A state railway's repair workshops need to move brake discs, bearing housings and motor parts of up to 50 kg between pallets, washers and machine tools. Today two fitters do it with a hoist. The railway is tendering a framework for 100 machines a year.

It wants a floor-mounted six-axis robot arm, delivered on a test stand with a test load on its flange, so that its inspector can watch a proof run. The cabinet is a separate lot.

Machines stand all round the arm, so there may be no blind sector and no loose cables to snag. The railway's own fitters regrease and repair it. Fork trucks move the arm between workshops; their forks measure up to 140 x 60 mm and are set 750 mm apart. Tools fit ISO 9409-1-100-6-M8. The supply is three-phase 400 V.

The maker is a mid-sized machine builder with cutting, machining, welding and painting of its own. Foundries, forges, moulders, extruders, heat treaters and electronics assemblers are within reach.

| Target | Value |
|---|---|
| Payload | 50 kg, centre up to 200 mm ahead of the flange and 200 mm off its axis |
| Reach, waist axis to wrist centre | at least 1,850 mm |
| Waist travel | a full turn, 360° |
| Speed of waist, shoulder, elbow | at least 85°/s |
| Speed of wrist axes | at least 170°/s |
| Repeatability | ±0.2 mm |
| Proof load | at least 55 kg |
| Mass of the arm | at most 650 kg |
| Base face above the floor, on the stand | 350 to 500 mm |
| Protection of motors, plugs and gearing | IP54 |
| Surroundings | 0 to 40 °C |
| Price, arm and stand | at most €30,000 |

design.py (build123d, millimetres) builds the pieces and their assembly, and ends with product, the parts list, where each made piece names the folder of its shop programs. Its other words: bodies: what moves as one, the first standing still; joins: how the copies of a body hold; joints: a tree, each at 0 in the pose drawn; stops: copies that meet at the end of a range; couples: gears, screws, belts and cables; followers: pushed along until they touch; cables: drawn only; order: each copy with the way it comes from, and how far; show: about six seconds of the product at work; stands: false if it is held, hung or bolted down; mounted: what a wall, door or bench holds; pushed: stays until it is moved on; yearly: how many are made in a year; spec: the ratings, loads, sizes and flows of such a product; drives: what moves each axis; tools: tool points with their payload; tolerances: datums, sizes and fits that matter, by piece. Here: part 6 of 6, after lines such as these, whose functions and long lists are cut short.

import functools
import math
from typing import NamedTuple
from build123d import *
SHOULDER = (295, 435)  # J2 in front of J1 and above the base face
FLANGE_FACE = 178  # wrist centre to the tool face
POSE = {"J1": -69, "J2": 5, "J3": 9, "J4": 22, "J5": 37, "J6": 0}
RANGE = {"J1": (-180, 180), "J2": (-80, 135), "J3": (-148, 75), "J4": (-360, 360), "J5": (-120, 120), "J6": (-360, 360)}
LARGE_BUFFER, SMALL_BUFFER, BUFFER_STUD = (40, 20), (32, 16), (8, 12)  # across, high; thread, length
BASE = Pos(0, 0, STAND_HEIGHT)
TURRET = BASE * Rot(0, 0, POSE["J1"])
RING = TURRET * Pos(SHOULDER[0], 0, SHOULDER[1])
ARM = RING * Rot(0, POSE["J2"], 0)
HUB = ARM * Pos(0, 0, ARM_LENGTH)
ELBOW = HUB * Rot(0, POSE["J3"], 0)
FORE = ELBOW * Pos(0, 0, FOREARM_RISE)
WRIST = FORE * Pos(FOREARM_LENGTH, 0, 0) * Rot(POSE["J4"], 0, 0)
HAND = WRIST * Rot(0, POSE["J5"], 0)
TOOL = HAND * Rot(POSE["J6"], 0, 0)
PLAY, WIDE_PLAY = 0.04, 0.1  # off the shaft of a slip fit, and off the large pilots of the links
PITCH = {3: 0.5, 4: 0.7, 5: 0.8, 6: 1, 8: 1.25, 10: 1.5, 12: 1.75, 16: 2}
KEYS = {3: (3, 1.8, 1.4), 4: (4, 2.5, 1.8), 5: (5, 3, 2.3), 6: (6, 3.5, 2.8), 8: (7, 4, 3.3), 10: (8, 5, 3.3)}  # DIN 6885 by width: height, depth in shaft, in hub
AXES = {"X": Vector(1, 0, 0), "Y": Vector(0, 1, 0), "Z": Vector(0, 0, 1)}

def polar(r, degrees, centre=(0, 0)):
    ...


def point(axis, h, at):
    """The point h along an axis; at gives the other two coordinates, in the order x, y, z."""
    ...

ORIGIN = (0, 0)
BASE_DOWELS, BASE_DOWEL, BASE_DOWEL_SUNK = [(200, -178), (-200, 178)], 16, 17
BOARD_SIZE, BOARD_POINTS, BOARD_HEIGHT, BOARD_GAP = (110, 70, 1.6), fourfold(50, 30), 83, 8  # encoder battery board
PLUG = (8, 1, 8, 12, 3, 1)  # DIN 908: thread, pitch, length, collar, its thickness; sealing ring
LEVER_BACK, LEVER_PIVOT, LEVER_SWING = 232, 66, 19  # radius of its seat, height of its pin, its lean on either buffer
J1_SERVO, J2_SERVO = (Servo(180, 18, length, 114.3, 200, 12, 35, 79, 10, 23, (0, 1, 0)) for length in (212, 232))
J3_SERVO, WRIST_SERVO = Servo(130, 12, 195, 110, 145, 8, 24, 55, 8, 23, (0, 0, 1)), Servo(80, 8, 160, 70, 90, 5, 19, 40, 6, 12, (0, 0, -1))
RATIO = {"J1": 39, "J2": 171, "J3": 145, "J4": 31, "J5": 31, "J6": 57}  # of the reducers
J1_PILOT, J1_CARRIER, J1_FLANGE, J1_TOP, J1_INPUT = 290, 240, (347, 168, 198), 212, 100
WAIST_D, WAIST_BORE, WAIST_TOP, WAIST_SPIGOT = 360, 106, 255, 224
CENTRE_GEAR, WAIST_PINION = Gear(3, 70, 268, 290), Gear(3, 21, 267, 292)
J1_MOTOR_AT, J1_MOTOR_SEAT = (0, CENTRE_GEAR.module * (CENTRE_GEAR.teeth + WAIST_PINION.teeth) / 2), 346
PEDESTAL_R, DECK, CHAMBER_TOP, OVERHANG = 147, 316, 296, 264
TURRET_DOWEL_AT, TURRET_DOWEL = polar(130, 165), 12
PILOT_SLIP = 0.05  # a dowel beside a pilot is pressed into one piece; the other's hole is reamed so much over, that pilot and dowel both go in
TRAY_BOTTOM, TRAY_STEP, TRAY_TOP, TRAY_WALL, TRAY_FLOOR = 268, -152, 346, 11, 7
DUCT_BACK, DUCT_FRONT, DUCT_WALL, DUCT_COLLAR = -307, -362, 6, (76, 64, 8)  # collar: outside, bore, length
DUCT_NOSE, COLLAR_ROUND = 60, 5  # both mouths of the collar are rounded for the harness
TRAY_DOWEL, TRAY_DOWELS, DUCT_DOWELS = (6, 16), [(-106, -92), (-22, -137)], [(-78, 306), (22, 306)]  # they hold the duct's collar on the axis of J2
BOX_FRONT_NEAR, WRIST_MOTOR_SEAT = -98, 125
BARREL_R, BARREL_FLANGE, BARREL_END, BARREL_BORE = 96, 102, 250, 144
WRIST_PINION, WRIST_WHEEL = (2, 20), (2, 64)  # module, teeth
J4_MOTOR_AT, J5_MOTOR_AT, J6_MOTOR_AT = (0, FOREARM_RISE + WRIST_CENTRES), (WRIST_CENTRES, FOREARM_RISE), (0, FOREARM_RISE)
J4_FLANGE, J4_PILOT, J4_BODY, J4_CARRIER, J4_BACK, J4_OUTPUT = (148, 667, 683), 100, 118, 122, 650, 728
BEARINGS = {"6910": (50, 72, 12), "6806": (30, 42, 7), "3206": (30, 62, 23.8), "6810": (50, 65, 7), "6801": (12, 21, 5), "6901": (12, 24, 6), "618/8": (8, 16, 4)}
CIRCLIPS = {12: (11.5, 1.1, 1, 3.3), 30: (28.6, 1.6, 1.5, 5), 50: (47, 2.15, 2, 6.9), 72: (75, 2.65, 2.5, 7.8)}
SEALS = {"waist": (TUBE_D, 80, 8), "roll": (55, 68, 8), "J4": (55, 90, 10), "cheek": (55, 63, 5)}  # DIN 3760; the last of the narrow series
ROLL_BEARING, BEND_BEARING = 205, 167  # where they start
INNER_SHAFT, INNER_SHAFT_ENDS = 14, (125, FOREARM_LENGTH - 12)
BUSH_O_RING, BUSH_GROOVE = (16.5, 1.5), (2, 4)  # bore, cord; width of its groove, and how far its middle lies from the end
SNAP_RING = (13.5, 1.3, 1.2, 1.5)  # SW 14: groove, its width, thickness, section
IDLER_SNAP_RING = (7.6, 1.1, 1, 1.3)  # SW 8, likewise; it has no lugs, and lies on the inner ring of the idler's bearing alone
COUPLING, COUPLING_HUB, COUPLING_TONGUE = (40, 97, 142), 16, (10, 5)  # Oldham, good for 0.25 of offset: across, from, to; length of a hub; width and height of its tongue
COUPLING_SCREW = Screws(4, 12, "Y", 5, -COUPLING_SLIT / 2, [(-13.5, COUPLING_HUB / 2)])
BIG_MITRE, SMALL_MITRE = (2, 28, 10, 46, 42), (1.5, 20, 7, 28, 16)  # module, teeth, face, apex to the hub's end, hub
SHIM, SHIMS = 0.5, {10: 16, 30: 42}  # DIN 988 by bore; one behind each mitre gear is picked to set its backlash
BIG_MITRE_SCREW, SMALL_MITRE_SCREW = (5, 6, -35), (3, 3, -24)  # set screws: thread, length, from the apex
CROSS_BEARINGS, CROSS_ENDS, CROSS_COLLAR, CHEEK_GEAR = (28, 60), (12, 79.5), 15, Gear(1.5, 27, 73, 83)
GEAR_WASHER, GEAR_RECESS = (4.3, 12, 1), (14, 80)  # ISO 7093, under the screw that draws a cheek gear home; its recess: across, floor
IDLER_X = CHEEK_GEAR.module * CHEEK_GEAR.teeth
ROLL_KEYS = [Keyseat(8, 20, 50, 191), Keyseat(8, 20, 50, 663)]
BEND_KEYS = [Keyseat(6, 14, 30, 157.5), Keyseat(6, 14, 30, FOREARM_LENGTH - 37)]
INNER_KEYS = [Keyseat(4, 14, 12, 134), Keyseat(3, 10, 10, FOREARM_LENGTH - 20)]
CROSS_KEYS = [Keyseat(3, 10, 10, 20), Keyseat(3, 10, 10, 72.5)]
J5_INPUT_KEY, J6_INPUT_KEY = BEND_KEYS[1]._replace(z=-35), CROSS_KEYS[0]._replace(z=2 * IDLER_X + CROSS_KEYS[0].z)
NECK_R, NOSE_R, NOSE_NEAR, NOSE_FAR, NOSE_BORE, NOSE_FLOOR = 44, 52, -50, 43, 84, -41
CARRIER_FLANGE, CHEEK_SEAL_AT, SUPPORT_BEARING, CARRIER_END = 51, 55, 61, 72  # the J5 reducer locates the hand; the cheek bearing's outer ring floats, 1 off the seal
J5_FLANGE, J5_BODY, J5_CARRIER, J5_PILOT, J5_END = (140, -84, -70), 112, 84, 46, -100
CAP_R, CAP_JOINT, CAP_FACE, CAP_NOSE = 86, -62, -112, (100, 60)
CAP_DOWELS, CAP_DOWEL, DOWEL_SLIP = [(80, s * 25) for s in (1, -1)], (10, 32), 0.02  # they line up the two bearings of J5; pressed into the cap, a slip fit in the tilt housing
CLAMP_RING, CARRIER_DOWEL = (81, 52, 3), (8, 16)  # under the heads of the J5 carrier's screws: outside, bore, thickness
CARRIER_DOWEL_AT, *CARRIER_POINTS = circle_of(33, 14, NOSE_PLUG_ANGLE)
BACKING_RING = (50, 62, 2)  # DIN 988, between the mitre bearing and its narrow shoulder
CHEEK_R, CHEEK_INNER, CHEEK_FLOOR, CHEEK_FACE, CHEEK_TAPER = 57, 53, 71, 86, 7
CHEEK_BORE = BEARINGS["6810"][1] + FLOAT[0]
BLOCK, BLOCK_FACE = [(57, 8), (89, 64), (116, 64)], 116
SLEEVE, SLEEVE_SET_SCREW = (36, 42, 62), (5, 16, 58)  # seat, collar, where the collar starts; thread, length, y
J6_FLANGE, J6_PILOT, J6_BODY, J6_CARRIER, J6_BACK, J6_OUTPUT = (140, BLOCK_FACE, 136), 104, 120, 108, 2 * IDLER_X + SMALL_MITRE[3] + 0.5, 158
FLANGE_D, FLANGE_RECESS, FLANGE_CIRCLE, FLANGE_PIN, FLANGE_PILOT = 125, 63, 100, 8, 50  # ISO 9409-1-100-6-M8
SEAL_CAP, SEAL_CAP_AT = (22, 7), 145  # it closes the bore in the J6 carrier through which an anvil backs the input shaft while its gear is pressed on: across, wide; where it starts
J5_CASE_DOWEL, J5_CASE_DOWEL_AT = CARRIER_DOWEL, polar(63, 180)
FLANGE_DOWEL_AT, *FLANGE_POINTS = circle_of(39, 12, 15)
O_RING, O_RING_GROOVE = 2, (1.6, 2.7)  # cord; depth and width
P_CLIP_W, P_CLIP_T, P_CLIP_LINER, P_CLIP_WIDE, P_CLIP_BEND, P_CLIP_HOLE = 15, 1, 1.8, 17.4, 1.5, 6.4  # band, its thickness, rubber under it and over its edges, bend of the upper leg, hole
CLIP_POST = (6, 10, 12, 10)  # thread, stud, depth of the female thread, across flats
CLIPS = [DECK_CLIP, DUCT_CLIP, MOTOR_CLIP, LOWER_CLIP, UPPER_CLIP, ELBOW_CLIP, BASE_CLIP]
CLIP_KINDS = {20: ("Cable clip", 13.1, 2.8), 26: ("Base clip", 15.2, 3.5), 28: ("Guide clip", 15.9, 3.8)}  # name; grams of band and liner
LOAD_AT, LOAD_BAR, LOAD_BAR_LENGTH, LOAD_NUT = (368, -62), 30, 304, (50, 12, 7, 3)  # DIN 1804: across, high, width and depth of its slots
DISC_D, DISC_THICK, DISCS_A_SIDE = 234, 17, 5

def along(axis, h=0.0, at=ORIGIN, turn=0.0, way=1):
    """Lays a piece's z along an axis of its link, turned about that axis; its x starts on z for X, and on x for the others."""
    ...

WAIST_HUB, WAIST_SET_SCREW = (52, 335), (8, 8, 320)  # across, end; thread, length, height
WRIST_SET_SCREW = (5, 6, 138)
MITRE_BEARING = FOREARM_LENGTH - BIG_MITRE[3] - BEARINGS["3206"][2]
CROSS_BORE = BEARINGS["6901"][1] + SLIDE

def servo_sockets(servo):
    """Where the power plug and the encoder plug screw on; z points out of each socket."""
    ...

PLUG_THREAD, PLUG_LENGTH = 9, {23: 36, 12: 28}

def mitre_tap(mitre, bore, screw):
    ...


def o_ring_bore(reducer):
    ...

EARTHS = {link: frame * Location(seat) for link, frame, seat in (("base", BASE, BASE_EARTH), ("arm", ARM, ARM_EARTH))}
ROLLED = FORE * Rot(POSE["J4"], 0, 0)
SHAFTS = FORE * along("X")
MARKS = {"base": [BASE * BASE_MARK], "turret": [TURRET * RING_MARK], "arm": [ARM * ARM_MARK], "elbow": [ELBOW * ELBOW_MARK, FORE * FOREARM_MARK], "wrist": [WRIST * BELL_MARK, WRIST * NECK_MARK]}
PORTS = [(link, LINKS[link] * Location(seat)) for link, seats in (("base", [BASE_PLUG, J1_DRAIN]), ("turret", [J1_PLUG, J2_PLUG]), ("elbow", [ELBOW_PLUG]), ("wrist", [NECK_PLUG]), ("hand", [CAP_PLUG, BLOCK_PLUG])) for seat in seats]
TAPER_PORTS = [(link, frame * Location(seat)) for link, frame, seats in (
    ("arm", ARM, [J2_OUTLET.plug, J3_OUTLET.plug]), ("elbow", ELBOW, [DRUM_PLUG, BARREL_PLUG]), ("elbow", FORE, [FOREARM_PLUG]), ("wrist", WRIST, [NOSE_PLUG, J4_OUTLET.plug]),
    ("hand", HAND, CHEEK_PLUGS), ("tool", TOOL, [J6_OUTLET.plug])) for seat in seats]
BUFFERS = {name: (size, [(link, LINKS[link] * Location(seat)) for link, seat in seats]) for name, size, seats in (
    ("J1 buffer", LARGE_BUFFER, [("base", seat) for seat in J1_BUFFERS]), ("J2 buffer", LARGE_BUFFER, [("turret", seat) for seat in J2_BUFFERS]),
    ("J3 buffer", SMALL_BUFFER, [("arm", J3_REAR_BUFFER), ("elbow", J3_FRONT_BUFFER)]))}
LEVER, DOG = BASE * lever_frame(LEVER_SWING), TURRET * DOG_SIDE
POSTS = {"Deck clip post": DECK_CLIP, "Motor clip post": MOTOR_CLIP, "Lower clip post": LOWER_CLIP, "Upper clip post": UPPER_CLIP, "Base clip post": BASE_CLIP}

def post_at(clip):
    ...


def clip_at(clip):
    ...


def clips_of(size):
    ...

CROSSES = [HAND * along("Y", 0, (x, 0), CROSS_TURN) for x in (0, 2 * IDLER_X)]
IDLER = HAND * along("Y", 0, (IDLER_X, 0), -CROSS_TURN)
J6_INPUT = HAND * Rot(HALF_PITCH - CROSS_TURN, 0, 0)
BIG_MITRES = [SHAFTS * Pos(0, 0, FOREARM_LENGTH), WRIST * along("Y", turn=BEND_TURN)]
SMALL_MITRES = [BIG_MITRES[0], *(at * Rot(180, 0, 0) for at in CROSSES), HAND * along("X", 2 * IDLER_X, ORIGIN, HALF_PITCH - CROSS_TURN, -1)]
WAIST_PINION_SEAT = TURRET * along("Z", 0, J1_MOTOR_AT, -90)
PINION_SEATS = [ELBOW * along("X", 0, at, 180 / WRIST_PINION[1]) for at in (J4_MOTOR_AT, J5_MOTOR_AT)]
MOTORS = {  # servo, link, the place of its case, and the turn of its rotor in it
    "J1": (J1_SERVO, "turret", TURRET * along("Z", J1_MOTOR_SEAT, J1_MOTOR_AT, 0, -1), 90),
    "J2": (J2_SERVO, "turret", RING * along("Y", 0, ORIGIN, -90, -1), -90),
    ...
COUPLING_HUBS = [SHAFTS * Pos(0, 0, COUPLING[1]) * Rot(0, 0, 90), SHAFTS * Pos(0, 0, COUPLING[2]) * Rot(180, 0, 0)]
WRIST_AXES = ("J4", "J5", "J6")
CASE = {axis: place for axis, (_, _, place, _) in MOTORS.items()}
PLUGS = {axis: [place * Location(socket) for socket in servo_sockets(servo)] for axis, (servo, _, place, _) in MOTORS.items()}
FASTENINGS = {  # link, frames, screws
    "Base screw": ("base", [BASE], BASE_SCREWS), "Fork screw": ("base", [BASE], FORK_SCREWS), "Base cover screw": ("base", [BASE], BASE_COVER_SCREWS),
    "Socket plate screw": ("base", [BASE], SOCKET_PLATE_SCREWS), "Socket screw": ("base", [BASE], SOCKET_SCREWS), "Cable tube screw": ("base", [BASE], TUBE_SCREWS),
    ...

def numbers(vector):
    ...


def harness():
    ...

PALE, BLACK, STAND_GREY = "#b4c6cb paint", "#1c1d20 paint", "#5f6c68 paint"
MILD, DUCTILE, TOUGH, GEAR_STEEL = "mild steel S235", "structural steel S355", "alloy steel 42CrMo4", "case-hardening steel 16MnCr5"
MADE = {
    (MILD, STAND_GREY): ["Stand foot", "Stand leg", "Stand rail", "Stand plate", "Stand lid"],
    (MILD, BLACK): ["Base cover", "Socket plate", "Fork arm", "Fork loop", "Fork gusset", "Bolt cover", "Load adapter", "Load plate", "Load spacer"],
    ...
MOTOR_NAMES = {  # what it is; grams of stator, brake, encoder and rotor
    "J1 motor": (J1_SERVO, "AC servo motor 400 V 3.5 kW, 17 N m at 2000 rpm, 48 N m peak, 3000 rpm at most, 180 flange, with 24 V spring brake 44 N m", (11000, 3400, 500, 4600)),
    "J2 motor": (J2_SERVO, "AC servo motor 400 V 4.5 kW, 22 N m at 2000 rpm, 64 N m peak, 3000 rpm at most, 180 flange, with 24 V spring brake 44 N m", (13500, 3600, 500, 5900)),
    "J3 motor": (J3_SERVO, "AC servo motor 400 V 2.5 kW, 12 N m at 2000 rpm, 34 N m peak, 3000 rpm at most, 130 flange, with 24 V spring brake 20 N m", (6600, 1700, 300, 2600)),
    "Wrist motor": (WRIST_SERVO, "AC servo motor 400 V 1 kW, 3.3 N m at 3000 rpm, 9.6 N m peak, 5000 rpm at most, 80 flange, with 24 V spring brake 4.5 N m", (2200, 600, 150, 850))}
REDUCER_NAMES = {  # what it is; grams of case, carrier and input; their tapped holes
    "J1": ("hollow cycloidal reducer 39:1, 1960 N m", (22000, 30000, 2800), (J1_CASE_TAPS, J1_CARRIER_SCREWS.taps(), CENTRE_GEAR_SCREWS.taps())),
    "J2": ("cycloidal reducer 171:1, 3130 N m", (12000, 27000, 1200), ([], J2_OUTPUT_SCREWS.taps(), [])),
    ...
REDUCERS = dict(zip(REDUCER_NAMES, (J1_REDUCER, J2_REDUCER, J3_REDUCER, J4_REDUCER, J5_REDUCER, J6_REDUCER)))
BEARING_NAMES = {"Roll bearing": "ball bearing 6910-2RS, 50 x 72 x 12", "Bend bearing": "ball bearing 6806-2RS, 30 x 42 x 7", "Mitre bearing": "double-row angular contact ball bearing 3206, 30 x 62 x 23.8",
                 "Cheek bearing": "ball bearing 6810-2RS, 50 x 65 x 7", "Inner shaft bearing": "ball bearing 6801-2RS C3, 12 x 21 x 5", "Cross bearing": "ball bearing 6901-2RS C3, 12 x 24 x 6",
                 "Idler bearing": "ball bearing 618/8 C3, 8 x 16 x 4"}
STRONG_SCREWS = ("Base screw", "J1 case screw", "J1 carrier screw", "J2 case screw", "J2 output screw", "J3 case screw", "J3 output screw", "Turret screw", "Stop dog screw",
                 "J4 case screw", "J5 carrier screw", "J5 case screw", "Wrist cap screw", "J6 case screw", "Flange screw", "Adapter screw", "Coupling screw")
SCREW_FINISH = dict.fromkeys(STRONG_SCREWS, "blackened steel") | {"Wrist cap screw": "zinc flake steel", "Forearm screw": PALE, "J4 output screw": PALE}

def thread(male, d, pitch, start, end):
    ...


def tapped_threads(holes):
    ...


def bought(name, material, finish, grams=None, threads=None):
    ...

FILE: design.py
def piece_list():
    pieces = {name: {"folder": name.lower().replace(" ", "_"), "material": material, "finish": finish} for (material, finish), names in MADE.items() for name in names}
    for name, (_, _, screws) in FASTENINGS.items():
        pieces[name] = {"bought": f"{'ISO7380' if screws.button else 'ISO4762'} M{screws.size}x{screws.length}" + " 12.9" * (name in STRONG_SCREWS), "finish": SCREW_FINISH.get(name, "zinc steel")}
    for name, (servo, what, grams) in MOTOR_NAMES.items():
        sockets = [thread(True, servo.socket, 1, s.origin, s.origin + s.z_dir * PLUG_THREAD) for s in servo_sockets(servo)]
        for part, finish, mass in zip(("stator", "brake", "encoder", "rotor"), ("black paint", "dark grey paint", "red plastic", "steel"), grams):
            pieces[f"{name} {part}"] = bought(what + ", shaft seal and 23-bit multi-turn absolute encoder", "steel", finish, mass, sockets * (part == ("encoder" if servo is J3_SERVO else "stator")))
    for axis, (what, grams, holes) in REDUCER_NAMES.items():
        for part, mass, taps in zip(("case", "carrier", "input"), grams, holes):
            pieces[f"{axis} reducer {part}"] = bought(what + ", with main bearing and lip seal", "steel", PALE if (axis, part) == ("J6", "case") else "steel", mass, tapped_threads(taps))
        pieces[f"{axis} O-ring"] = {"bought": f"ORING {o_ring_bore(REDUCERS[axis]):g}x{O_RING}"}
    for name, what in BEARING_NAMES.items():
        pieces.update({f"{name} {ring} ring": bought(what, "bearing steel", "ground steel") for ring in ("inner", "outer")})
    for name, size, what, grams in (("Power plug", 23, "M23 servo power plug, 8 poles, 30 A", 120), ("Encoder plug", 23, "M23 signal plug, 12 poles", 110),
                                    ("Wrist power plug", 12, "M12 power plug, M-coded, 6 poles, 8 A", 30), ("Wrist encoder plug", 12, "M12 signal plug, A-coded, 8 poles", 25)):
        pieces[name] = bought(what, "zinc", "nickel", grams, [thread(False, size, 1, (0, 0, 0), (0, 0, PLUG_THREAD + 1))])
    for name, key in (("Roll tube key", ROLL_KEYS[0]), ("Bend tube key", BEND_KEYS[0]), ("Coupling key", INNER_KEYS[0]), ("Small key", CROSS_KEYS[0]), ("J5 input key", J5_INPUT_KEY), ("J6 input key", J6_INPUT_KEY)):
        pieces[name] = bought(f"parallel key DIN6885 A {key.width} x {KEYS[key.width][0]} x {key.length}, steel C45", "steel C45", "bright steel")
    for name, seat in (("Roll bearing circlip", 72), ("Roll wheel circlip", 50), ("Cheek bearing circlip", 50), ("Bend wheel circlip", 30), ("Inner shaft circlip", 12)):
        groove, slot, thick, _ = CIRCLIPS[seat]
        kind = "bore circlip DIN 472" if groove > seat else "shaft circlip DIN 471"
        pieces[name] = bought(f"{kind} {seat} x {thick}, groove {groove} x {slot}", "spring steel", "blackened spring steel") | {"flexible": True}
    for name, sizes in zip(("Waist seal", "Roll tube seal", "J4 seal", "Cheek seal"), SEALS.values()):
        pieces[name] = bought("rotary shaft seal {} x {} x {}, type A, nbr".format(*sizes), "rubber", "black rubber")
    for name, (size, _) in BUFFERS.items():
        stud, length = BUFFER_STUD
        pieces[name] = bought("polyurethane stop buffer {} x {}, 90 Shore A, with M{} stud".format(*size, stud), "polyurethane rubber", "grey rubber", 50 if size == LARGE_BUFFER else 30,
                              [thread(True, stud, PITCH[stud], (0, 0, 0), (0, 0, -length))])
    for axis, mitre, key, screw in (("J5", BIG_MITRE, BEND_KEYS[1], BIG_MITRE_SCREW), ("J6", SMALL_MITRE, CROSS_KEYS[0], SMALL_MITRE_SCREW)):
        what = f"mitre gear, module {mitre[0]}, {mitre[1]} teeth, case-hardened, bore {key.d} with keyway and set screw thread"  # its maker bores and faces it to order
        pieces[f"{axis} mitre gear"] = bought(what, "steel", "steel", None, tapped_threads([mitre_tap(mitre, key.d, screw)]))
        pieces[f"{axis} shim"] = bought(f"shim ring {key.d} x {SHIMS[key.d]} x {SHIM}, steel, DIN 988", "steel", "bright steel")
        pieces[f"{axis} set screw"] = {"bought": "ISO4026 M{}x{}".format(*screw)}
    for size, (name, *grams) in CLIP_KINDS.items():
        what = f"P-clip DIN 3016, {size} mm, band {P_CLIP_W} wide, rubber-lined steel, M6"
        pieces[f"{name} band"], pieces[f"{name} liner"] = bought(what, "steel", "zinc steel", grams[0]), bought(what, "rubber", "black rubber", grams[1])
    for name, clip in POSTS.items():
        size, stud, depth, flats = CLIP_POST
        threads = [thread(True, size, PITCH[size], (0, 0, -1.5 * PITCH[size]), (0, 0, -stud)), thread(False, size, PITCH[size], (0, 0, clip.post), (0, 0, clip.post - depth))]
        pieces[name] = bought(f"male-female hexagon standoff M{size} x {clip.post} + {stud}, {flats} across flats, brass", "brass", "brass", None, threads)
    for name, sizes in (("Wrist cap dowel", CAP_DOWEL), ("J5 carrier dowel", CARRIER_DOWEL), ("J5 case dowel", J5_CASE_DOWEL), ("J6 carrier dowel", CARRIER_DOWEL), ("Tray dowel", TRAY_DOWEL), ("Duct dowel", TRAY_DOWEL)):
        pieces[name] = {"bought": "ISO2338 {}x{}".format(*sizes)}
    for name, bore in (("Coupling motor hub", WRIST_SERVO.shaft), ("Coupling shaft hub", INNER_KEYS[0].d)):
        pieces[name] = bought(f"Oldham coupling clamp hub, size {COUPLING[0]}, bore {bore} with keyway", "aluminium", "aluminium", None, tapped_threads(COUPLING_SCREW.taps()))
    return pieces | {
        "Base dowel": {"bought": f"ISO2338 {BASE_DOWEL}x50"}, "Turret dowel": {"bought": f"ISO2338 {TURRET_DOWEL}x36"}, "Flange pin": {"bought": f"ISO2338 {FLANGE_PIN}x20"},
        "Waist set screw": {"bought": "ISO4026 M{}x{}".format(*WAIST_SET_SCREW)}, "Wrist set screw": {"bought": "ISO4026 M{}x{}".format(*WRIST_SET_SCREW)},
        "Sleeve set screw": {"bought": "ISO4026 M{}x{}".format(*SLEEVE_SET_SCREW)},
        "Board standoff": {"bought": f"STANDOFF M3x{BOARD_GAP}", "finish": BLACK},
        "Power socket": bought("heavy-duty connector, bulkhead housing size 24 B, 46 poles and earth, 500 V 16 A", "aluminium", "grey paint", 420),
        "Data socket": bought("heavy-duty connector, bulkhead housing size 16 B, 72 poles and earth, 250 V 10 A", "aluminium", "grey paint", 330),
        "Earth terminal": bought("bare ring terminal 4 mm2, M5", "copper, tinned", "tin", 1.5),
        "Grease plug": bought("screw plug DIN908 M8x1, steel, hexagon socket 4", MILD, "zinc steel", 5, [thread(True, *PLUG[:2], (0, 0, -1), (0, 0, -PLUG[2]))]),
        "Plug sealing ring": bought("flat sealing ring DIN 7603 8 x 12 x 1, copper, for M8", "copper", "copper"),
        "Taper plug": bought("taper screw plug DIN906 M8x1, steel, hexagon socket 4", MILD, "zinc steel", 2.3, [thread(True, *PLUG[:2], (0, 0, 0), (0, 0, -PLUG[2]))]),
        "Cheek gear washer": bought("large washer ISO 7093 M4, {} x {} x {}".format(*GEAR_WASHER), "steel", "zinc steel"),
        "Bush O-ring": {"bought": "ORING {}x{}".format(*BUSH_O_RING)},
        "Bush snap ring": bought("shaft snap ring SW {}, groove {} x {}".format(INNER_SHAFT, *SNAP_RING), "spring steel", "blackened spring steel") | {"flexible": True},
        "Idler circlip": bought("shaft snap ring SW {}, groove {} x {}".format(BEARINGS["618/8"][0], *IDLER_SNAP_RING), "spring steel", "blackened spring steel") | {"flexible": True},
        "Backing ring": bought("shim ring {} x {} x {}, steel, DIN 988".format(*BACKING_RING), "steel", "bright steel"),
        "Gap seal": bought("V-ring seal V-120A, for shafts 115 to 125, fitted width 10.5, nbr", "rubber", "black rubber"),
        "J6 seal cap": bought("end cap seal VK {} x {}, nbr".format(*SEAL_CAP), "rubber", "black rubber"),
        "Coupling disc": bought(f"Oldham coupling disc, size {COUPLING[0]}, acetal, 17 N m peak", "acetal", "black plastic"),
        "Load disc": bought(f"steel test weight {DISC_D} x {DISC_THICK}, bore {LOAD_BAR + 1}", "steel", "steel") | {"prop": True},
        "Load bar": bought("threaded rod M30x1.5, 304 long, DIN 976, 8.8", "steel", "zinc steel", None, [thread(True, LOAD_BAR, 1.5, (0, 0, -LOAD_BAR_LENGTH / 2), (0, 0, LOAD_BAR_LENGTH / 2))]),
        "Load nut": bought("slotted round nut DIN 1804 M30x1.5, 50 x 12", "steel", "blackened steel", None, [thread(False, LOAD_BAR, 1.5, (0, 0, 0), (0, 0, LOAD_NUT[1]))])}


def one(*names):
    """Copies by name; a name without a number is the first copy."""
    return [name if name[0] == "@" or name.rpartition("-")[2].isdigit() else f"{name}-1" for name in names]


def several(name, count, first=1):
    return [f"{name}-{k}" for k in range(first, first + count)]


def screw_copies(name):
    _, frames, screws = FASTENINGS[name]
    return several(name, len(frames) * len(screws.points))


def motor_copies(axis, parts=("stator", "brake", "encoder")):
    return [f"Wrist motor {part}-{WRIST_AXES.index(axis) + 1}" if axis in WRIST_AXES else f"{axis} motor {part}-1" for part in parts]


def plug_copies(axis):
    k = list(MOTORS).index(axis)
    return [f"{name}-{k % 3 + 1}" for name in (("Wrist power plug", "Wrist encoder plug") if k > 2 else ("Power plug", "Encoder plug"))]


def rings(name, k=1):
    return [f"{name} inner ring-{k}", f"{name} outer ring-{k}"]


def mitre_copies(axis, k):
    return [f"{axis} {part}-{k}" for part in ("shim", "mitre gear", "set screw")]


def port_copies(k):
    return [f"{name}-{k}" for name in ("Plug sealing ring", "Grease plug")]


def clip_copies(clip):
    return [f"{CLIP_KINDS[clip.size][0]} {part}-{clips_of(clip.size).index(clip) + 1}" for part in ("band", "liner")]


def body_list():
    rotor = lambda axis: motor_copies(axis, ["rotor"])
    bodies = {
        "base": one("Base"),
        "turret": one("Turret", "J1 reducer case", "J1 O-ring", "Waist plate", "Bolt cover", "Turret dowel", "Waist seal", "J2 reducer case", "J2 O-ring",
                      "Turret cover", "Motor cover", "Cable tray", "Tray cover", "Shoulder duct", "Shoulder lid", "Stop dog", *several("Tray dowel", 2), *several("Duct dowel", 2)),
        "arm": one("Upper arm", "J2 reducer carrier", "J3 reducer carrier", "Shoulder disc top", "Shoulder disc half", *several("Elbow disc half", 2), *several("Arm plate", 2), "Earth terminal-2"),
        "elbow": one("Elbow housing", "J3 reducer case", "J3 O-ring", "Motor spacer", "Drum cap", "Rear cover", "Elbow tube", "Elbow duct", "Elbow lid", "Forearm", "Roll tube seal", "Roll bearing outer ring",
                     "Roll bearing circlip", "J4 reducer case", "J4 O-ring", "Gap seal", "J4 seal"),
        "wrist": one("Wrist body", "J4 reducer carrier", "Bearing spacer", "Mitre bearing outer ring", "J5 reducer carrier", "Bearing carrier", *several("Cross bearing outer ring", 2),
                     "Cheek bearing inner ring", "Cheek bearing circlip", "Backing ring", "Clamp ring", "J5 carrier dowel"),
        "hand": one("Tilt housing", "Wrist cap", "J5 reducer case", "J5 O-ring", "Cheek bearing outer ring", "Bearing sleeve", *several("Cross bearing outer ring", 2, 3), "Idler pin",
                    *several("Idler bearing inner ring", 2), "Side gasket", "Side cover", "J6 reducer case", "J6 O-ring", "Idler circlip", "Sleeve set screw", *several("Wrist cap dowel", 2),
                    "Cheek seal", "Cap strip", "J5 case dowel"),
        "tool": one("Tool flange", "J6 reducer carrier", "J6 carrier dowel", "J6 seal cap", "Flange pin", "Load adapter", *several("Load plate", 2), "Load spacer", "Load bar", *several("Load disc", 2 * DISCS_A_SIDE), *several("Load nut", 2)),
        "stop lever": one("Stop lever"), "J1 input": one("Centre gear", "J1 reducer input"), "J1 rotor": rotor("J1") + one("Waist pinion", "Waist set screw"),
        "J2 rotor": rotor("J2") + one("J2 reducer input"), "J3 rotor": rotor("J3") + one("J3 reducer input"),
        "roll tube": one("Roll tube", "J4 reducer input", *several("Roll tube key", 2), "Roll bearing inner ring", "Roll wheel", "Roll wheel circlip", "Bend bearing outer ring"),
        "J4 rotor": rotor("J4") + one("Roll pinion", "Wrist set screw-1"),
        "J5 input": one("J5 reducer input", "J5 input key", *mitre_copies("J5", 2)),
        "bend tube": one("Bend tube", *several("Bend tube key", 2), "Bend bearing inner ring", "Bend wheel", "Bend wheel circlip", "Mitre bearing inner ring", *mitre_copies("J5", 1),
                         *several("Inner shaft bearing outer ring", 2), "Inner shaft bush", *several("Bush O-ring", 2)),
        "J5 rotor": rotor("J5") + one("Bend pinion", "Wrist set screw-2"),
        "J6 input": one("J6 reducer input", "J6 input key", *mitre_copies("J6", 4)),
        "front cross shaft": one("Cross shaft-2", *mitre_copies("J6", 3), "Cheek gear-2", "Cheek gear washer-2", *several("Small key", 2, 4), *several("Cross bearing inner ring", 2, 3)),
        "idler": one("Idler gear", *several("Idler bearing outer ring", 2)),
        "rear cross shaft": one("Cross shaft-1", *mitre_copies("J6", 2), "Cheek gear-1", "Cheek gear washer-1", *several("Small key", 2, 2), *several("Cross bearing inner ring", 2)),
        "J6 rotor": rotor("J6") + one("Inner shaft", "Coupling motor hub", "Coupling disc", "Coupling shaft hub", "Coupling key", "Inner shaft circlip", *several("Bush snap ring", 2),
                                      *several("Inner shaft bearing inner ring", 2), *mitre_copies("J6", 1), "Small key-1")}
    for axis, (_, link, *_) in MOTORS.items():
        bodies[link] += motor_copies(axis) + plug_copies(axis)
    for name, (link, *_) in FASTENINGS.items():
        bodies[link] += screw_copies(name)
    for k, (link, _) in enumerate(PORTS, 1):
        bodies[link] += port_copies(k)
    for name, places in (("Taper plug", TAPER_PORTS), ("Zero mark", [(link, at) for link in MARKS for at in MARKS[link]]), *((name, seats) for name, (_, seats) in BUFFERS.items())):
        for k, (link, _) in enumerate(places, 1):
            bodies[link].append(f"{name}-{k}")
    for clip in CLIPS:
        bodies[clip.link] += clip_copies(clip) + one(*(name for name in POSTS if POSTS[name] is clip))
    return bodies


def heading(frame, way):
    """A direction of a frame, such as "+Z", in the product's coordinates."""
    return numbers(((frame * Pos(AXES[way[1]])).position - frame.position) * (1 if way[0] == "+" else -1))


def hinge(name, link, moves, frame, axis):
    joint = {"name": name, "type": "hinge", "on": link, "moves": moves, "at": numbers(frame.position), "axis": heading(frame, "+" + axis)}
    return joint | ({"range": [end - POSE[name] for end in RANGE[name]]} if name in RANGE else {})


def joint_list():
    main = [("J1", "base", "turret", TURRET, "Z"), ("J2", "turret", "arm", RING, "Y"), ("J3", "arm", "elbow", HUB, "Y"), ("J4", "elbow", "wrist", ROLLED * Pos(J4_FLANGE[2], 0, 0), "X"),
            ("J5", "wrist", "hand", WRIST, "Y"), ("J6", "hand", "tool", TOOL * Pos(J6_FLANGE[2], 0, 0), "X")]
    geared = [("J1 input", "turret", TURRET * Pos(0, 0, J1_TOP), "Z"), ("J1 rotor", "turret", WAIST_PINION_SEAT * Pos(0, 0, J1_MOTOR_SEAT), "Z"), ("J2 rotor", "turret", RING, "Y"), ("J3 rotor", "elbow", ELBOW, "Y"),
              ("roll tube", "elbow", FORE * Pos(ROLL_BEARING, 0, 0), "X"), ("J4 rotor", "elbow", CASE["J4"], "Z"), ("J5 input", "wrist", WRIST * Pos(0, NOSE_NEAR, 0), "Y"),
              ("bend tube", "wrist", FORE * Pos(MITRE_BEARING, 0, 0), "X"), ("J5 rotor", "elbow", CASE["J5"], "Z"), ("J6 input", "hand", HAND * Pos(BLOCK_FACE, 0, 0), "X"),
              ("front cross shaft", "hand", CROSSES[1] * Pos(0, 0, CROSS_BEARINGS[1]), "Z"), ("idler", "hand", IDLER * Pos(0, 0, CHEEK_GEAR.start), "Z"),
              ("rear cross shaft", "wrist", CROSSES[0] * Pos(0, 0, CROSS_BEARINGS[1]), "Z"), ("J6 rotor", "elbow", CASE["J6"], "Z")]
    lever = hinge("stop lever", "base", "stop lever", LEVER, "Z") | {"range": [-2 * LEVER_SWING, 0]}
    return [hinge(*row) for row in main] + [hinge(name, link, name, frame, axis) for name, link, frame, axis in geared] + [lever]


def couple_list():
    """Each ratio holds with the other axes at rest. J4 also turns the bend tube, and J4 and J5 the inner shaft, turn for turn"""
    unit = lambda follows, axis, ratio, other: {"follows": follows, "drive": axis, "ratio": ratio, "between": one(f"{axis} reducer input", f"{axis} reducer {other}"), "unit": True}
    mesh = lambda follows, drive, ratio, *between: {"follows": follows, "drive": drive, "ratio": ratio, "between": one(*between)}
    spur = -WRIST_WHEEL[1] / WRIST_PINION[1]
    return [unit("J1 input", "J1", -RATIO["J1"], "carrier"), mesh("J1 rotor", "J1 input", -CENTRE_GEAR.teeth / WAIST_PINION.teeth, "Waist pinion", "Centre gear"),
            unit("J2 rotor", "J2", RATIO["J2"], "carrier"), unit("J3 rotor", "J3", -RATIO["J3"], "carrier"),
            unit("roll tube", "J4", RATIO["J4"], "carrier"), mesh("J4 rotor", "roll tube", spur, "Roll pinion", "Roll wheel"),
            unit("J5 input", "J5", 1 - RATIO["J5"], "case"), mesh("bend tube", "J5 input", -1, "J5 mitre gear-1", "J5 mitre gear-2"), mesh("J5 rotor", "bend tube", spur, "Bend pinion", "Bend wheel"),
            unit("J6 input", "J6", RATIO["J6"], "carrier"), mesh("front cross shaft", "J6 input", -1, "J6 mitre gear-3", "J6 mitre gear-4"), mesh("idler", "front cross shaft", -1, "Idler gear", "Cheek gear-2"),
            mesh("rear cross shaft", "idler", -1, "Cheek gear-1", "Idler gear"), mesh("J6 rotor", "rear cross shaft", 1, "J6 mitre gear-1", "J6 mitre gear-2")]


def join_list():
    legs = [(f"Stand leg-{k}", other) for k in range(1, 5) for other in (f"Stand foot-{k}", "Stand plate", *(f"Stand rail-{row + n}" for row in (1, 5) for n in (k - 1, k % 4)))]
    forks = [(f"Fork {a}-{k}", f"Fork {b}-{k}") for k in range(1, 5) for a, b in (("loop", "arm"), ("gusset", "arm"), ("gusset", "loop"))]
    welds = legs + forks + [(plate, other) for plate in several("Load plate", 2) for other in ("Load adapter", "Load spacer")]  # MAG fillet welds
    presses = [*((copy, "Base cover") for copy in several("Board standoff", 4)), *((copy, "Stand plate") for copy in several("Base dowel", 2)), ("Turret dowel", "Waist plate"), ("Flange pin", "Tool flange"),
               ("Waist seal", "Turret"), ("Roll tube seal", "Forearm"), ("Gap seal", "J4 reducer case"), ("Roll bearing inner ring", "Roll tube"), ("Roll wheel", "Roll tube"),
               ("J4 seal", "Forearm"), ("Stop pin", "Base"), ("J5 carrier dowel", "Wrist body"), *((copy, "Wrist cap") for copy in several("Wrist cap dowel", 2)), ("Inner shaft bearing inner ring-2", "Inner shaft"),
               ("Bend bearing inner ring", "Bend tube"), ("Bend wheel", "Bend tube"), ("Mitre bearing inner ring", "Bend tube"),
               ("Inner shaft bearing inner ring", "Inner shaft"), ("J6 mitre gear-1", "Inner shaft"), ("J5 mitre gear-2", "J5 reducer input"), ("J6 mitre gear-4", "J6 reducer input"),
               ("Cheek bearing inner ring", "Bearing carrier"), ("Cheek seal", "Tilt housing"), ("Bearing sleeve", "Tilt housing"), ("Idler pin", "Tilt housing"),
               ("J5 case dowel", "J5 reducer case"), ("J6 carrier dowel", "J6 reducer carrier"), ("J6 seal cap", "J6 reducer carrier")]
    for k in (1, 2):
        presses += [(copy, f"Cross shaft-{k}") for copy in (f"J6 mitre gear-{k + 1}", *several("Cross bearing inner ring", 2, 2 * k - 1))]
        presses += [(f"Idler bearing outer ring-{k}", "Idler gear"), (f"Tray dowel-{k}", "Turret"), (f"Duct dowel-{k}", "Cable tray")]
    clamps = [("Coupling motor hub", *motor_copies("J6", ["rotor"])), ("Coupling shaft hub", "Inner shaft")]
    glued = [("Inner shaft bearing outer ring", "Bend tube")]  # retaining compound, in the tube's mouth
    return [[*one(*pair), kind] for kind, pairs in (("weld", welds), ("press", presses), ("clamp", clamps), ("glue", glued)) for pair in pairs]


def first(*names):
    return {"put": one(*names)}


def put(frame, way, travel, *names):
    return {"put": one(*names), "from": heading(frame, way), "travel": travel}


def led_in(frame, moves, *names):
    """Several straight moves in a frame, from the place outward."""
    return {"put": one(*names), "path": [numbers((frame * Pos(*move)).position - frame.position) for move in moves]}


def drive_in_beside(name, lift):
    """A ring of screws round the forearm's axis, brought in from above and from below."""
    (_, (frame,), screws), copies = FASTENINGS[name], screw_copies(name)
    return [led_in(frame, [(screws.length + lift, 0, 0), (0, 0, side * 130)], *(copy for copy, (_, z) in zip(copies, screws.points) if side * z > 0)) for side in (1, -1)]


def drive_in(*names):
    """The screws of each set, from the side of their heads."""
    steps_in = []
    for name in names:
        (_, frames, screws), copies = FASTENINGS[name], screw_copies(name)
        count, way = len(screws.points), ("+" if screws.seat > screws.joint else "-") + screws.axis
        steps_in += [put(frame, way, screws.length + 1, *copies[k * count:(k + 1) * count]) for k, frame in enumerate(frames)]
    return steps_in


def group(name, *steps_of_it):
    return {"group": name, "steps": list(steps_of_it)}


def reducer_group(axis):
    return group(f"{axis} reducer", first(*(f"{axis} reducer {part}" for part in ("case", "carrier", "input"))), {"put": one(f"{axis} O-ring"), "in_place": "opened"})  # the ring is stretched over the pilot


def port_steps(link):
    return [put(at, "+Z", 12, copy) for k, (its_link, at) in enumerate(PORTS, 1) if its_link == link for copy in port_copies(k)]


def taper_steps(*links):
    return [put(at, "+Z", PLUG[2] + 3, f"Taper plug-{k}") for k, (link, at) in enumerate(TAPER_PORTS, 1) if link in links]


def buffer_steps(link):
    return [put(at, "+Z", BUFFER_STUD[1] + 1, f"{name}-{k}") for name, (_, seats) in BUFFERS.items() for k, (its_link, at) in enumerate(seats, 1) if its_link == link]


def clip_steps(link, travel):
    clips = [clip for clip in CLIPS if clip.link == link]
    posts = [put(post_at(clip), "+Z", travel, name) for name, clip in POSTS.items() if clip in clips]
    return [*posts, *(put(clip_at(clip), "+Z", travel, *clip_copies(clip)) for clip in clips), *drive_in(f"{link.capitalize()} clip screw")]


def earth_steps(link, travel, screw):
    return [put(EARTHS[link], "+Z", travel, f"Earth terminal-{list(EARTHS).index(link) + 1}"), *drive_in(screw)]


def mitre_steps(axis, k, travel):
    at, (shim, gear, screw) = {"J5": BIG_MITRES, "J6": SMALL_MITRES}[axis][k - 1], mitre_copies(axis, k)
    return [put(at, "+Z", travel, shim), put(at, "+Z", travel, gear), put(at, "-X", 7, screw)]


def plug_steps(*axes):
    return [put(PLUGS[axis][0], "+Z", PLUG_THREAD + 1, *plug_copies(axis)) for axis in axes]


def whole_motor(axis):
    return motor_copies(axis, ("stator", "brake", "encoder", "rotor"))


def geared_motor(axis, seat, hub, set_screw):
    return group(f"{axis} motor", first(*whole_motor(axis)), put(CASE[axis], "+Z", 90, hub), put(seat, "-X", 12, set_screw))


def cross_shaft_groups(k, seat):
    """The mitre gear is pressed onto the bare shaft, and each bearing by its inner ring."""
    at, (shim, *gear) = CROSSES[k - 1], mitre_steps("J6", k + 1, 20)
    return [group(f"mitre shaft {k}", first(f"Cross shaft-{k}"), put(at, "-Z", 25, *rings("Cross bearing", 2 * k - 1)), shim, put(at, "+X", 6, f"Small key-{2 * k}"), *gear),
            group(f"cross shaft {k}", first(seat), put(at, "-Z", 60, f"@mitre shaft {k}"), put(at, "+Z", 25, *rings("Cross bearing", 2 * k)), led_in(at, [(4, 0, 0), (0, 0, 15)], f"Small key-{2 * k + 1}"))]


def coupling_steps(k, hub):
    return [put(COUPLING_HUBS[k], "+Z", 30, hub), drive_in("Coupling screw")[k]]

def order_list():
    """The screws are tightened to torque with medium thread lock. Pilots, flanges and covers are degreased and get liquid gasket, which is not drawn"""
    up = lambda travel, *names: put(BASE, "+Z", travel, *names)
    rails = [put(Rot(0, 0, 90 * k), "+X", 100, f"Stand rail-{k + 1}", f"Stand rail-{k + 5}") for k in range(4)]
    brackets = [group(f"fork bracket {k}", first(f"Fork arm-{k}"), up(20, f"Fork loop-{k}"), up(100, f"Fork gusset-{k}")) for k in range(1, 5)]
    marks = [put(at, "+Z", 10, f"Zero mark-{k}") for k, at in enumerate((at for places in MARKS.values() for at in places), 1)]
    (bend_shim, *bend_gear), (inner_shim, *inner_gear) = mitre_steps("J5", 1, 40), mitre_steps("J6", 1, 20)
    (j5_shim, j5_gear, j5_screw), (j6_shim, *j6_gear) = mitre_steps("J5", 2, 100), mitre_steps("J6", 4, 20)
    return [
        first(*several("Stand foot", 4)), up(30, *several("Stand leg", 4)), *rails, up(30, "Stand plate"), *brackets,
        group("load bracket", first("Load adapter"), put(TOOL, "+X", 20, *several("Load plate", 2)), put(TOOL, "+X", 80, "Load spacer")),
        reducer_group("J1"),
        group("base", first("Base"), up(100, "@J1 reducer"), *drive_in("J1 carrier screw"), put(BASE, "-Z", 340, "Cable tube"), *drive_in("Cable tube screw"),
              *earth_steps("base", 100, "Base earth screw"), *port_steps("base"), *buffer_steps("base")),
        up(60, *several("Base dowel", 2)), up(50, "@base"), *drive_in("Base screw"), *(up(170, f"@fork bracket {k}") for k in range(1, 5)), up(170, *screw_copies("Fork screw")),
        put(LEVER, "+X", 140, "Stop lever"), put(LEVER, "+Z", 75, "Stop pin"), up(140, "Waist plate"), *drive_in("J1 case screw"), put(DOG, "+X", 20, "Stop dog"), *drive_in("Stop dog screw"),
        up(90, "Bolt cover"), *drive_in("Bolt cover screw"), up(80, "Centre gear"), *drive_in("Centre gear screw"),
        up(40, "Turret dowel"), up(90, "Turret"), *drive_in("Turret screw"), up(30, "Waist seal"),
        geared_motor("J1", WAIST_PINION_SEAT, "Waist pinion", "Waist set screw"), up(100, "@J1 motor"), *drive_in("J1 motor screw"),
        reducer_group("J2"), put(RING, "-Y", 100, "@J2 reducer"), *drive_in("J2 case screw"), put(RING, "+Y", 120, *whole_motor("J2")), *drive_in("J2 motor screw"),
        *buffer_steps("turret"), *port_steps("turret"), put(ARM, "-Y", 80, "Upper arm"), *drive_in("J2 output screw"), *buffer_steps("arm"), *taper_steps("arm"),

        reducer_group("J3"), geared_motor("J4", PINION_SEATS[0], "Roll pinion", "Wrist set screw-1"), geared_motor("J5", PINION_SEATS[1], "Bend pinion", "Wrist set screw-2"),
        group("J6 motor", first(*whole_motor("J6")), *coupling_steps(0, "Coupling motor hub"), put(SHAFTS, "+Z", 15, "Coupling disc")),
        group("elbow", first("Elbow housing"), put(ELBOW, "-Y", 100, "@J3 reducer"), *drive_in("J3 case screw"), *port_steps("elbow"), put(ELBOW, "+Y", 200, *whole_motor("J3")), *drive_in("J3 motor screw"),
              *buffer_steps("elbow")),
        put(ELBOW, "+Y", 60, "@elbow"), *drive_in("J3 output screw"),

        reducer_group("J5"), reducer_group("J4"), reducer_group("J6"),
        group("cap", first("Wrist cap"), put(HAND, "+Y", 60, "@J5 reducer"), put(HAND, "+Y", 40, "J5 case dowel"), *drive_in("J5 case screw"), j5_shim, put(BIG_MITRES[1], "+X", 10, "J5 input key"),
              put(HAND, "+Y", 15, *several("Wrist cap dowel", 2))),
        group("bush", first("Inner shaft bush"), {"put": several("Bush O-ring", 2), "in_place": "opened"}),
        group("inner shaft", first("Inner shaft"), put(SHAFTS, "+Z", 370, "Bush snap ring-2"), put(SHAFTS, "-Z", 400, "@bush"), put(SHAFTS, "-Z", 370, "Bush snap ring-1"),
              put(SHAFTS, "+Z", 30, *rings("Inner shaft bearing")), inner_shim, put(SHAFTS, "+X", 10, "Small key-1"), *inner_gear),
        group("wrist shafts", first("Bend tube"), put(SHAFTS, "+Z", 50, *rings("Mitre bearing")), put(SHAFTS, "+Z", 25, "Backing ring"),
              bend_shim, put(SHAFTS, "+X", 10, "Bend tube key-2"), *bend_gear, put(SHAFTS, "+Z", 750, "@inner shaft"), put(SHAFTS, "-Z", 30, *rings("Inner shaft bearing", 2))),
        *cross_shaft_groups(1, "Bearing carrier"), *cross_shaft_groups(2, "Bearing sleeve"),
        group("flange drive", first("@J6 reducer"), j6_shim, put(J6_INPUT, "+Z", 6, "J6 input key"), *j6_gear, put(TOOL, "+X", 15, "J6 seal cap"), put(TOOL, "+X", 12, "J6 carrier dowel")),
        # The roll tube goes in bare, and each seal rides up to its track over a fitting sleeve
        group("forearm", first("Forearm"), put(FORE, "-X", 35, "Roll tube seal"), put(FORE, "+X", 520, "Roll tube"), put(FORE, "-X", 55, *rings("Roll bearing")), put(FORE, "-X", 45, "Roll bearing circlip"),
              put(SHAFTS, "+X", 6, "Roll tube key-1"), put(FORE, "-X", 45, "Roll wheel"), put(FORE, "-X", 10, "Roll wheel circlip"), put(FORE, "+X", 55, "J4 seal"),
              led_in(SHAFTS, [(6, 0, 0), (0, 0, 40)], "Roll tube key-2"), put(FORE, "+X", 40, "@J4 reducer"), *drive_in("J4 case screw"), {"put": one("Gap seal"), "in_place": "opened"}),
        group("idler", first("Idler gear"), *(put(HAND, way, 10, *rings("Idler bearing", k)) for k, way in ((1, "-Y"), (2, "+Y")))),
        group("wrist", first("Wrist body"), put(WRIST, "-Y", 15, "J5 carrier dowel"), put(WRIST, "-Y", 40, "@cap"),
              put(WRIST, "+Y", 100, "Clamp ring"), *drive_in("J5 carrier screw"), j5_gear, j5_screw, put(WRIST, "-X", 200, "@wrist shafts"),
              put(WRIST, "-X", 700, "Bearing spacer"), put(WRIST, "+Y", 45, "@cross shaft 1"), *drive_in("Bearing carrier screw"), put(WRIST, "-X", 620, "@forearm"), *drive_in_beside("J4 output screw", 1),
              put(FORE, "-X", 60, *rings("Bend bearing")), put(SHAFTS, "+X", 10, "Bend tube key-1"), put(FORE, "-X", 50, "Bend wheel"), put(FORE, "-X", 30, "Bend wheel circlip"),
              put(FORE, "-X", 30, "Inner shaft circlip"), put(SHAFTS, "+X", 8, "Coupling key"), *coupling_steps(1, "Coupling shaft hub"),
              put(HAND, "+Y", 150, "Tilt housing"), put(HAND, "-Y", 30, "Cap strip"), *drive_in("Wrist cap screw"),
              put(HAND, "+Y", 35, "Cheek seal"), put(HAND, "+Y", 35, *rings("Cheek bearing")), put(HAND, "+Y", 30, "Cheek bearing circlip"),
              put(HAND, "+Y", 80, "@cross shaft 2"), put(HAND, "+X", 20, "Sleeve set screw"), put(HAND, "+Y", 35, "Idler pin"),
              put(HAND, "+Y", 25, *several("Cheek gear", 2)), put(HAND, "+Y", 20, "@idler"), put(HAND, "+Y", 10, *several("Cheek gear washer", 2), "Idler circlip"), *drive_in("Rear gear screw", "Front gear screw"),
              put(HAND, "+Y", 10, "Side gasket"), put(HAND, "+Y", 10, "Side cover"), *drive_in("Side cover screw"), put(HAND, "+X", 40, "@flange drive"), *drive_in("J6 case screw"),
              put(TOOL, "+X", 15, "Tool flange"), *drive_in("Flange screw"), *port_steps("wrist"), *port_steps("hand"), *taper_steps("wrist", "hand", "tool")),
        put(FORE, "+X", 140, "@wrist"), *drive_in_beside("Forearm screw", 7), *taper_steps("elbow"),
        # The wrist motors go in one by one, each with its brake released from a 24 V lead, and are turned until teeth or key slide home
        put(ELBOW, "-X", 300, "Motor spacer"), *(put(ELBOW, "-X", 300, f"@{axis} motor") for axis in WRIST_AXES), *drive_in("Wrist motor screw", "J6 motor screw"),

        *earth_steps("arm", 140, "Arm earth screw"), up(20, *several("Tray dowel", 2)),
        group("tray", first("Cable tray"), put(TURRET, "-Y", 15, *several("Duct dowel", 2))), up(80, "@tray"), *drive_in("Tray screw"),
        put(ELBOW, "-Y", 20, "Elbow tube"), *drive_in("Elbow tube screw"),
        put(ARM, "-Y", 10, "Shoulder disc top", "Elbow disc half-1"), put(ARM, "-Y", 10, "Shoulder disc half", "Elbow disc half-2"), *drive_in("Shoulder disc screw", "Blanking screw", "Elbow disc screw"),
        put(ARM, "-Y", 20, "Shoulder duct", "Elbow duct"), *drive_in("Shoulder duct screw", "Elbow duct screw"),
        group("socket plate", first("Socket plate"), put(BASE, "+Y", 30, "Power socket", "Data socket"), *drive_in("Socket screw")), put(BASE, "+Y", 30, "@socket plate"), *drive_in("Socket plate screw"),
        # The harness is made and tested on the bench with its plugs and socket inserts, and is threaded in here from the base, one plug behind the other
        *plug_steps("J1"), led_in(RING, [(-PLUG_THREAD - 1, 0, 0), (0, 0, 130)], *plug_copies("J2")), led_in(ELBOW, [(0, -70, 0), (0, 0, 54), (-160, 0, 0)], *plug_copies("J3")), *plug_steps(*WRIST_AXES),
        *clip_steps("base", 100), *clip_steps("turret", 50), *clip_steps("arm", 160), *clip_steps("elbow", 55),
        put(BASE, "-Z", 10, "Stand lid"), *drive_in("Stand lid screw"), up(280, "Turret cover"), *drive_in("Turret cover screw"),
        up(40, "Tray cover"), *drive_in("Tray cover screw", "Tray hood screw", "Tray flange screw"),
        put(RING, "+Y", 260, "Motor cover"), *drive_in("Motor cover ear screw", "Motor cover screw"),
        put(ARM, "-Y", 10, *several("Arm plate", 2), "Shoulder lid", "Elbow lid"), *drive_in("Lower plate screw", "Upper plate screw", "Shoulder lid screw", "Elbow lid screw"),
        put(ELBOW, "+Y", 80, "Drum cap"), put(ELBOW, "-X", 20, "Rear cover"), *drive_in("Drum cap screw", "Rear cover screw"),
        group("battery cover", first("Base cover"), put(BASE, "-Y", 12, *several("Board standoff", 4)), put(BASE, "+Y", 10, "Battery board"), *drive_in("Board screw")),
        put(BASE, "-Y", 40, "@battery cover"), *drive_in("Base cover screw"), *marks, *drive_in(*(f"{link.capitalize()} mark screw" for link in MARKS)),
        put(TOOL, "+X", 25, "Flange pin"), put(TOOL, "+X", 20, "@load bracket"), *drive_in("Adapter screw"), put(TOOL, "+Z", 200, "Load bar"),
        *(put(TOOL, way, 130, f"Load disc-{side * DISCS_A_SIDE + k + 1}") for side, way in enumerate(("+Z", "-Z")) for k in range(DISCS_A_SIDE)),
        put(TOOL, "+Z", 40, "Load nut-1"), put(TOOL, "-Z", 40, "Load nut-2")]


def toleranced(datums, *features):
    return {"general": "ISO 2768-mK", "datums": [numbers(at) for at in datums], "features": list(features)}


def wall_of(axis, h, d, at=ORIGIN):
    """A point on a bore or a spigot."""
    return point(axis, h, (at[0] - d / 2, at[1]))


def fit(at, size="H7", position=None):
    return {"at": numbers(at), "size": size} | ({"position": position} if position else {})


def face_at(at, place=0.1):
    return {"at": numbers(at), "place": place}


def tolerance_list():
    """The seats that set the centres of the spur gears, the faces that place the hand along J5, and the holes of the dowels."""
    waist_face, spigot, register = point("Z", WAIST_TOP, polar(138, 45)), *(wall_of("Z", WAIST_TOP + 2, WAIST_SPIGOT - play) for play in (PLAY, 0))
    turret_dowel = lambda side: fit(point("Z", WAIST_TOP + side * 8, TURRET_DOWEL_AT), position=0.04)
    barrel, nose = wall_of("X", BARREL_END - 6, BARREL_BORE, J6_MOTOR_AT), wall_of("X", BARREL_END - 6, BARREL_BORE - PLAY)
    cap_face, cap_seat, cheek_seat = Vector(80, CAP_JOINT, 0), wall_of("Y", J5_END + 3, J5_BODY), wall_of("Y", SUPPORT_BEARING + 3, CHEEK_BORE)
    cap_dowels = lambda side: [fit(point("Y", CAP_JOINT + side * 6, at), position=0.025) for at in CAP_DOWELS]
    slot_flanks = [point("Y", J5_FLANGE[1] - 4, polar((J5_CASE_DOWEL[0] + PILOT_SLIP) / 2, way, J5_CASE_DOWEL_AT)) for way in (90, -90)]
    carrier = wall_of("Z", NOSE_FAR - 2, NOSE_BORE - PLAY)
    flange_pilot, flange_dowel = wall_of("Z", J6_OUTPUT - 2, FLANGE_PILOT - PLAY), (along("X").inverse() * Pos(point("X", J6_OUTPUT + 4, FLANGE_DOWEL_AT))).position
    tray_pins = [point("Z", DECK + 3, at) for at in TRAY_DOWELS]
    duct_pins = [point("Y", DUCT_BACK - 3, at) - point("Y", 0, SHOULDER) for at in DUCT_DOWELS]
    return {
        "Waist plate": toleranced([waist_face, spigot], fit(spigot, "h7"), turret_dowel(-1), fit(wall_of("Z", J1_TOP - 4, J1_PILOT), position=0.05)),
        "Turret": toleranced([waist_face, register], fit(register), turret_dowel(1), fit(wall_of("Z", J1_MOTOR_SEAT - 2, J1_SERVO.pilot, J1_MOTOR_AT), position=0.06),
                             *(fit(point("Z", DECK - 4, at), position=0.06) for at in TRAY_DOWELS)),
        "Elbow housing": toleranced([point("X", BARREL_END, polar(95, 180, J6_MOTOR_AT)), barrel], fit(barrel),
                                    *(fit(wall_of("X", WRIST_MOTOR_SEAT + 2, WRIST_SERVO.pilot, at), position=0.06) for at in (J4_MOTOR_AT, J5_MOTOR_AT, J6_MOTOR_AT))),
        "Forearm": toleranced([point("X", BARREL_END, polar(95, 180)), nose], fit(nose, "h7"), fit(wall_of("X", ROLL_BEARING + 6, BEARINGS["6910"][1]), position=0.04)),
        "Wrist cap": toleranced([cap_face, cap_seat], fit(cap_seat), *cap_dowels(-1), *(face_at(at, 0.025) for at in slot_flanks),
                                face_at(wall_of("Y", J5_FLANGE[1], J5_FLANGE[0]))),
        "Wrist body": toleranced([wall_of("Y", NOSE_NEAR, J5_PILOT + 6), wall_of("Y", NOSE_NEAR + 4, J5_PILOT)], fit(wall_of("Y", NOSE_NEAR + 4, J5_PILOT)),
                                 fit(wall_of("Y", NOSE_FAR - 4, NOSE_BORE), position=0.03), fit(point("Y", NOSE_NEAR + 4, CARRIER_DOWEL_AT), position=0.03), face_at(wall_of("Y", NOSE_FAR, NOSE_BORE + 3))),
        "Tool flange": toleranced([wall_of("Z", J6_OUTPUT, J6_CARRIER - 8), flange_pilot], fit(flange_pilot, "h6"), fit(flange_dowel, position=0.03)),
        "Tilt housing": toleranced([cap_face, cheek_seat], fit(cheek_seat), *cap_dowels(1), fit(wall_of("Y", CHEEK_SEAL_AT + 2, SEALS["cheek"][1]), "H8"),
                                   fit(Vector(IDLER_X, SUPPORT_BEARING, 0), position=0.04), fit(wall_of("Y", NOSE_FAR, SLEEVE[0], (2 * IDLER_X, 0)), position=0.04),
                                   face_at(Vector(IDLER_X, CHEEK_FLOOR, 10)), face_at(wall_of("Y", CHEEK_SEAL_AT, SEALS["cheek"][1] - 4))),
        "Bearing carrier": toleranced([Vector(NOSE_R - 2, 0, NOSE_FAR), carrier], fit(carrier, "h7"), *(fit(wall_of("Z", z + 3, CROSS_BORE), "H6", 0.03) for z in CROSS_BEARINGS),
                                      face_at(wall_of("Z", SUPPORT_BEARING, BEARINGS["6810"][0] + 2)), face_at(wall_of("Z", CARRIER_END, BEARINGS["6810"][0] - 8))),
        "Cable tray": toleranced([wall_of("Z", DECK, 3 * TRAY_DOWEL[0], TRAY_DOWELS[0]), *tray_pins], *(fit(at, position=0.06) for at in tray_pins),
                                 *(fit(point("Y", DUCT_BACK + 4, at), position=0.06) for at in DUCT_DOWELS),
                                 face_at(point("Y", DUCT_BACK, (DUCT_DOWELS[0][0], TRAY_BOTTOM + 6)))),
        "Shoulder duct": toleranced([point("Y", DUCT_BACK, (DUCT_NOSE - 10, 0)), *duct_pins], *(fit(at, position=0.06) for at in duct_pins),
                                    fit(wall_of("Y", DUCT_BACK + 2, DUCT_COLLAR[0]), "h11", 0.2))}


RATINGS = {"J1": (1800, 4900, 130), "J2": (3100, 7700, 100), "J3": (1225, 3060, 120), "J4": (265, 660, 200), "J5": (260, 660, 200), "J6": (150, 410, 290)}  # N m rated and peak, degrees a second
COUPLED = {"J5": {"with": "J4"}, "J6": {"with": "J5"}}  # the wrist's shafts pass the joints before them; J6 turns with J4 as well

product = {
    "name": "Six-axis industrial robot arm, 50 kg, on a test stand",
    "yearly": 100,
    "pieces": piece_list(),
    "bodies": body_list(),
    "joins": join_list(),
    "joints": joint_list(),
    "couples": couple_list(),
    "followers": [{"joint": "stop lever", "between": one("Stop lever", "Stop dog"), "pushed": True}],
    "stops": [{"joint": "stop lever", "at": at, "between": one("Stop lever", f"J1 buffer-{k}")} for k, at in ((1, 0), (2, -2 * LEVER_SWING))],
    "drives": [{"joint": axis, "by": motor_copies(axis, ("stator", "rotor")), "rated": rated, "peak": peak, "speed": speed, "brake": True} | COUPLED.get(axis, {}) for axis, (rated, peak, speed) in RATINGS.items()],
    "tools": [{"on": "Tool flange-1", "at": numbers((TOOL * Pos(FLANGE_FACE, 0, 0)).position), "payload_kg": 50}],  # the test load is 1.3 times that
    # Motor rail, three phases of the 400 V class from each drive through the power socket: J1 9 A (26 A peak) and J2 12 A (34 A) on 4 x 2.5 mm2, J3 7 A (20 A) on 4 x 1.5 mm2, J4 to J6 2.5 A (7.5 A) on 4 x 0.75 mm2; one orange cable each.
    # On the socket's 16 A poles each phase of J1 and J3 takes two, and of J2 three: with the wrist and the brakes, 42 of 46.
    # Brake rail, 24 V 4.5 A from the cabinet's brake outputs: two more cores in each orange cable; J1 and J2 1.1 A, J3 0.9 A, J4 to J6 0.45 A.
    # Encoder rail, 5 V 0.2 A from each drive through the data socket: one screened green cable each, with a data pair and a battery pair.
    # Battery rail, 3.6 V under 1 mA from two lithium cells on the battery board, each behind a diode: the red cable to the data socket, where it is bridged to the six battery pairs.
    # Earth: a yellow wire from the power socket to the earth screw in the base; turret and elbow by the earth cores of their motors; the upper arm by a second yellow wire from the power socket, unbroken through J1 and J2 in the bundle.
    "cables": harness(),
    "order": order_list(),
    "show": [{"move": {"J2": 35, "J3": -10, "J4": -22, "J5": 19}, "seconds": 1.3}, {"move": {"J2": -15, "J3": -25, "J5": -10}, "seconds": 1.1},
             {"move": {"J1": 185, "J4": 70, "J6": 180}, "seconds": 2}, {"move": {"J2": 30, "J3": 5, "J4": -22, "J5": 14, "J6": 360}, "seconds": 1.2},
             {"move": {"J1": 0, "J2": 0, "J3": 0, "J4": 0, "J5": 0, "J6": 0}, "seconds": 2}],
    "tolerances": tolerance_list(),
    "stands": False,
    "mounted": several("Stand foot", 4),  # by two M20 floor anchors each, which are not drawn
    # IP54 holds for the motors, their plugs and the gear cases; the hoods are open below for air, and the harness enters the arm through open hubs
    "spec": {"grams": 765000, "volts": 400, "ip": 54}}  # mass estimated: arm 575 kg, stand 125 kg, test load 65 kg
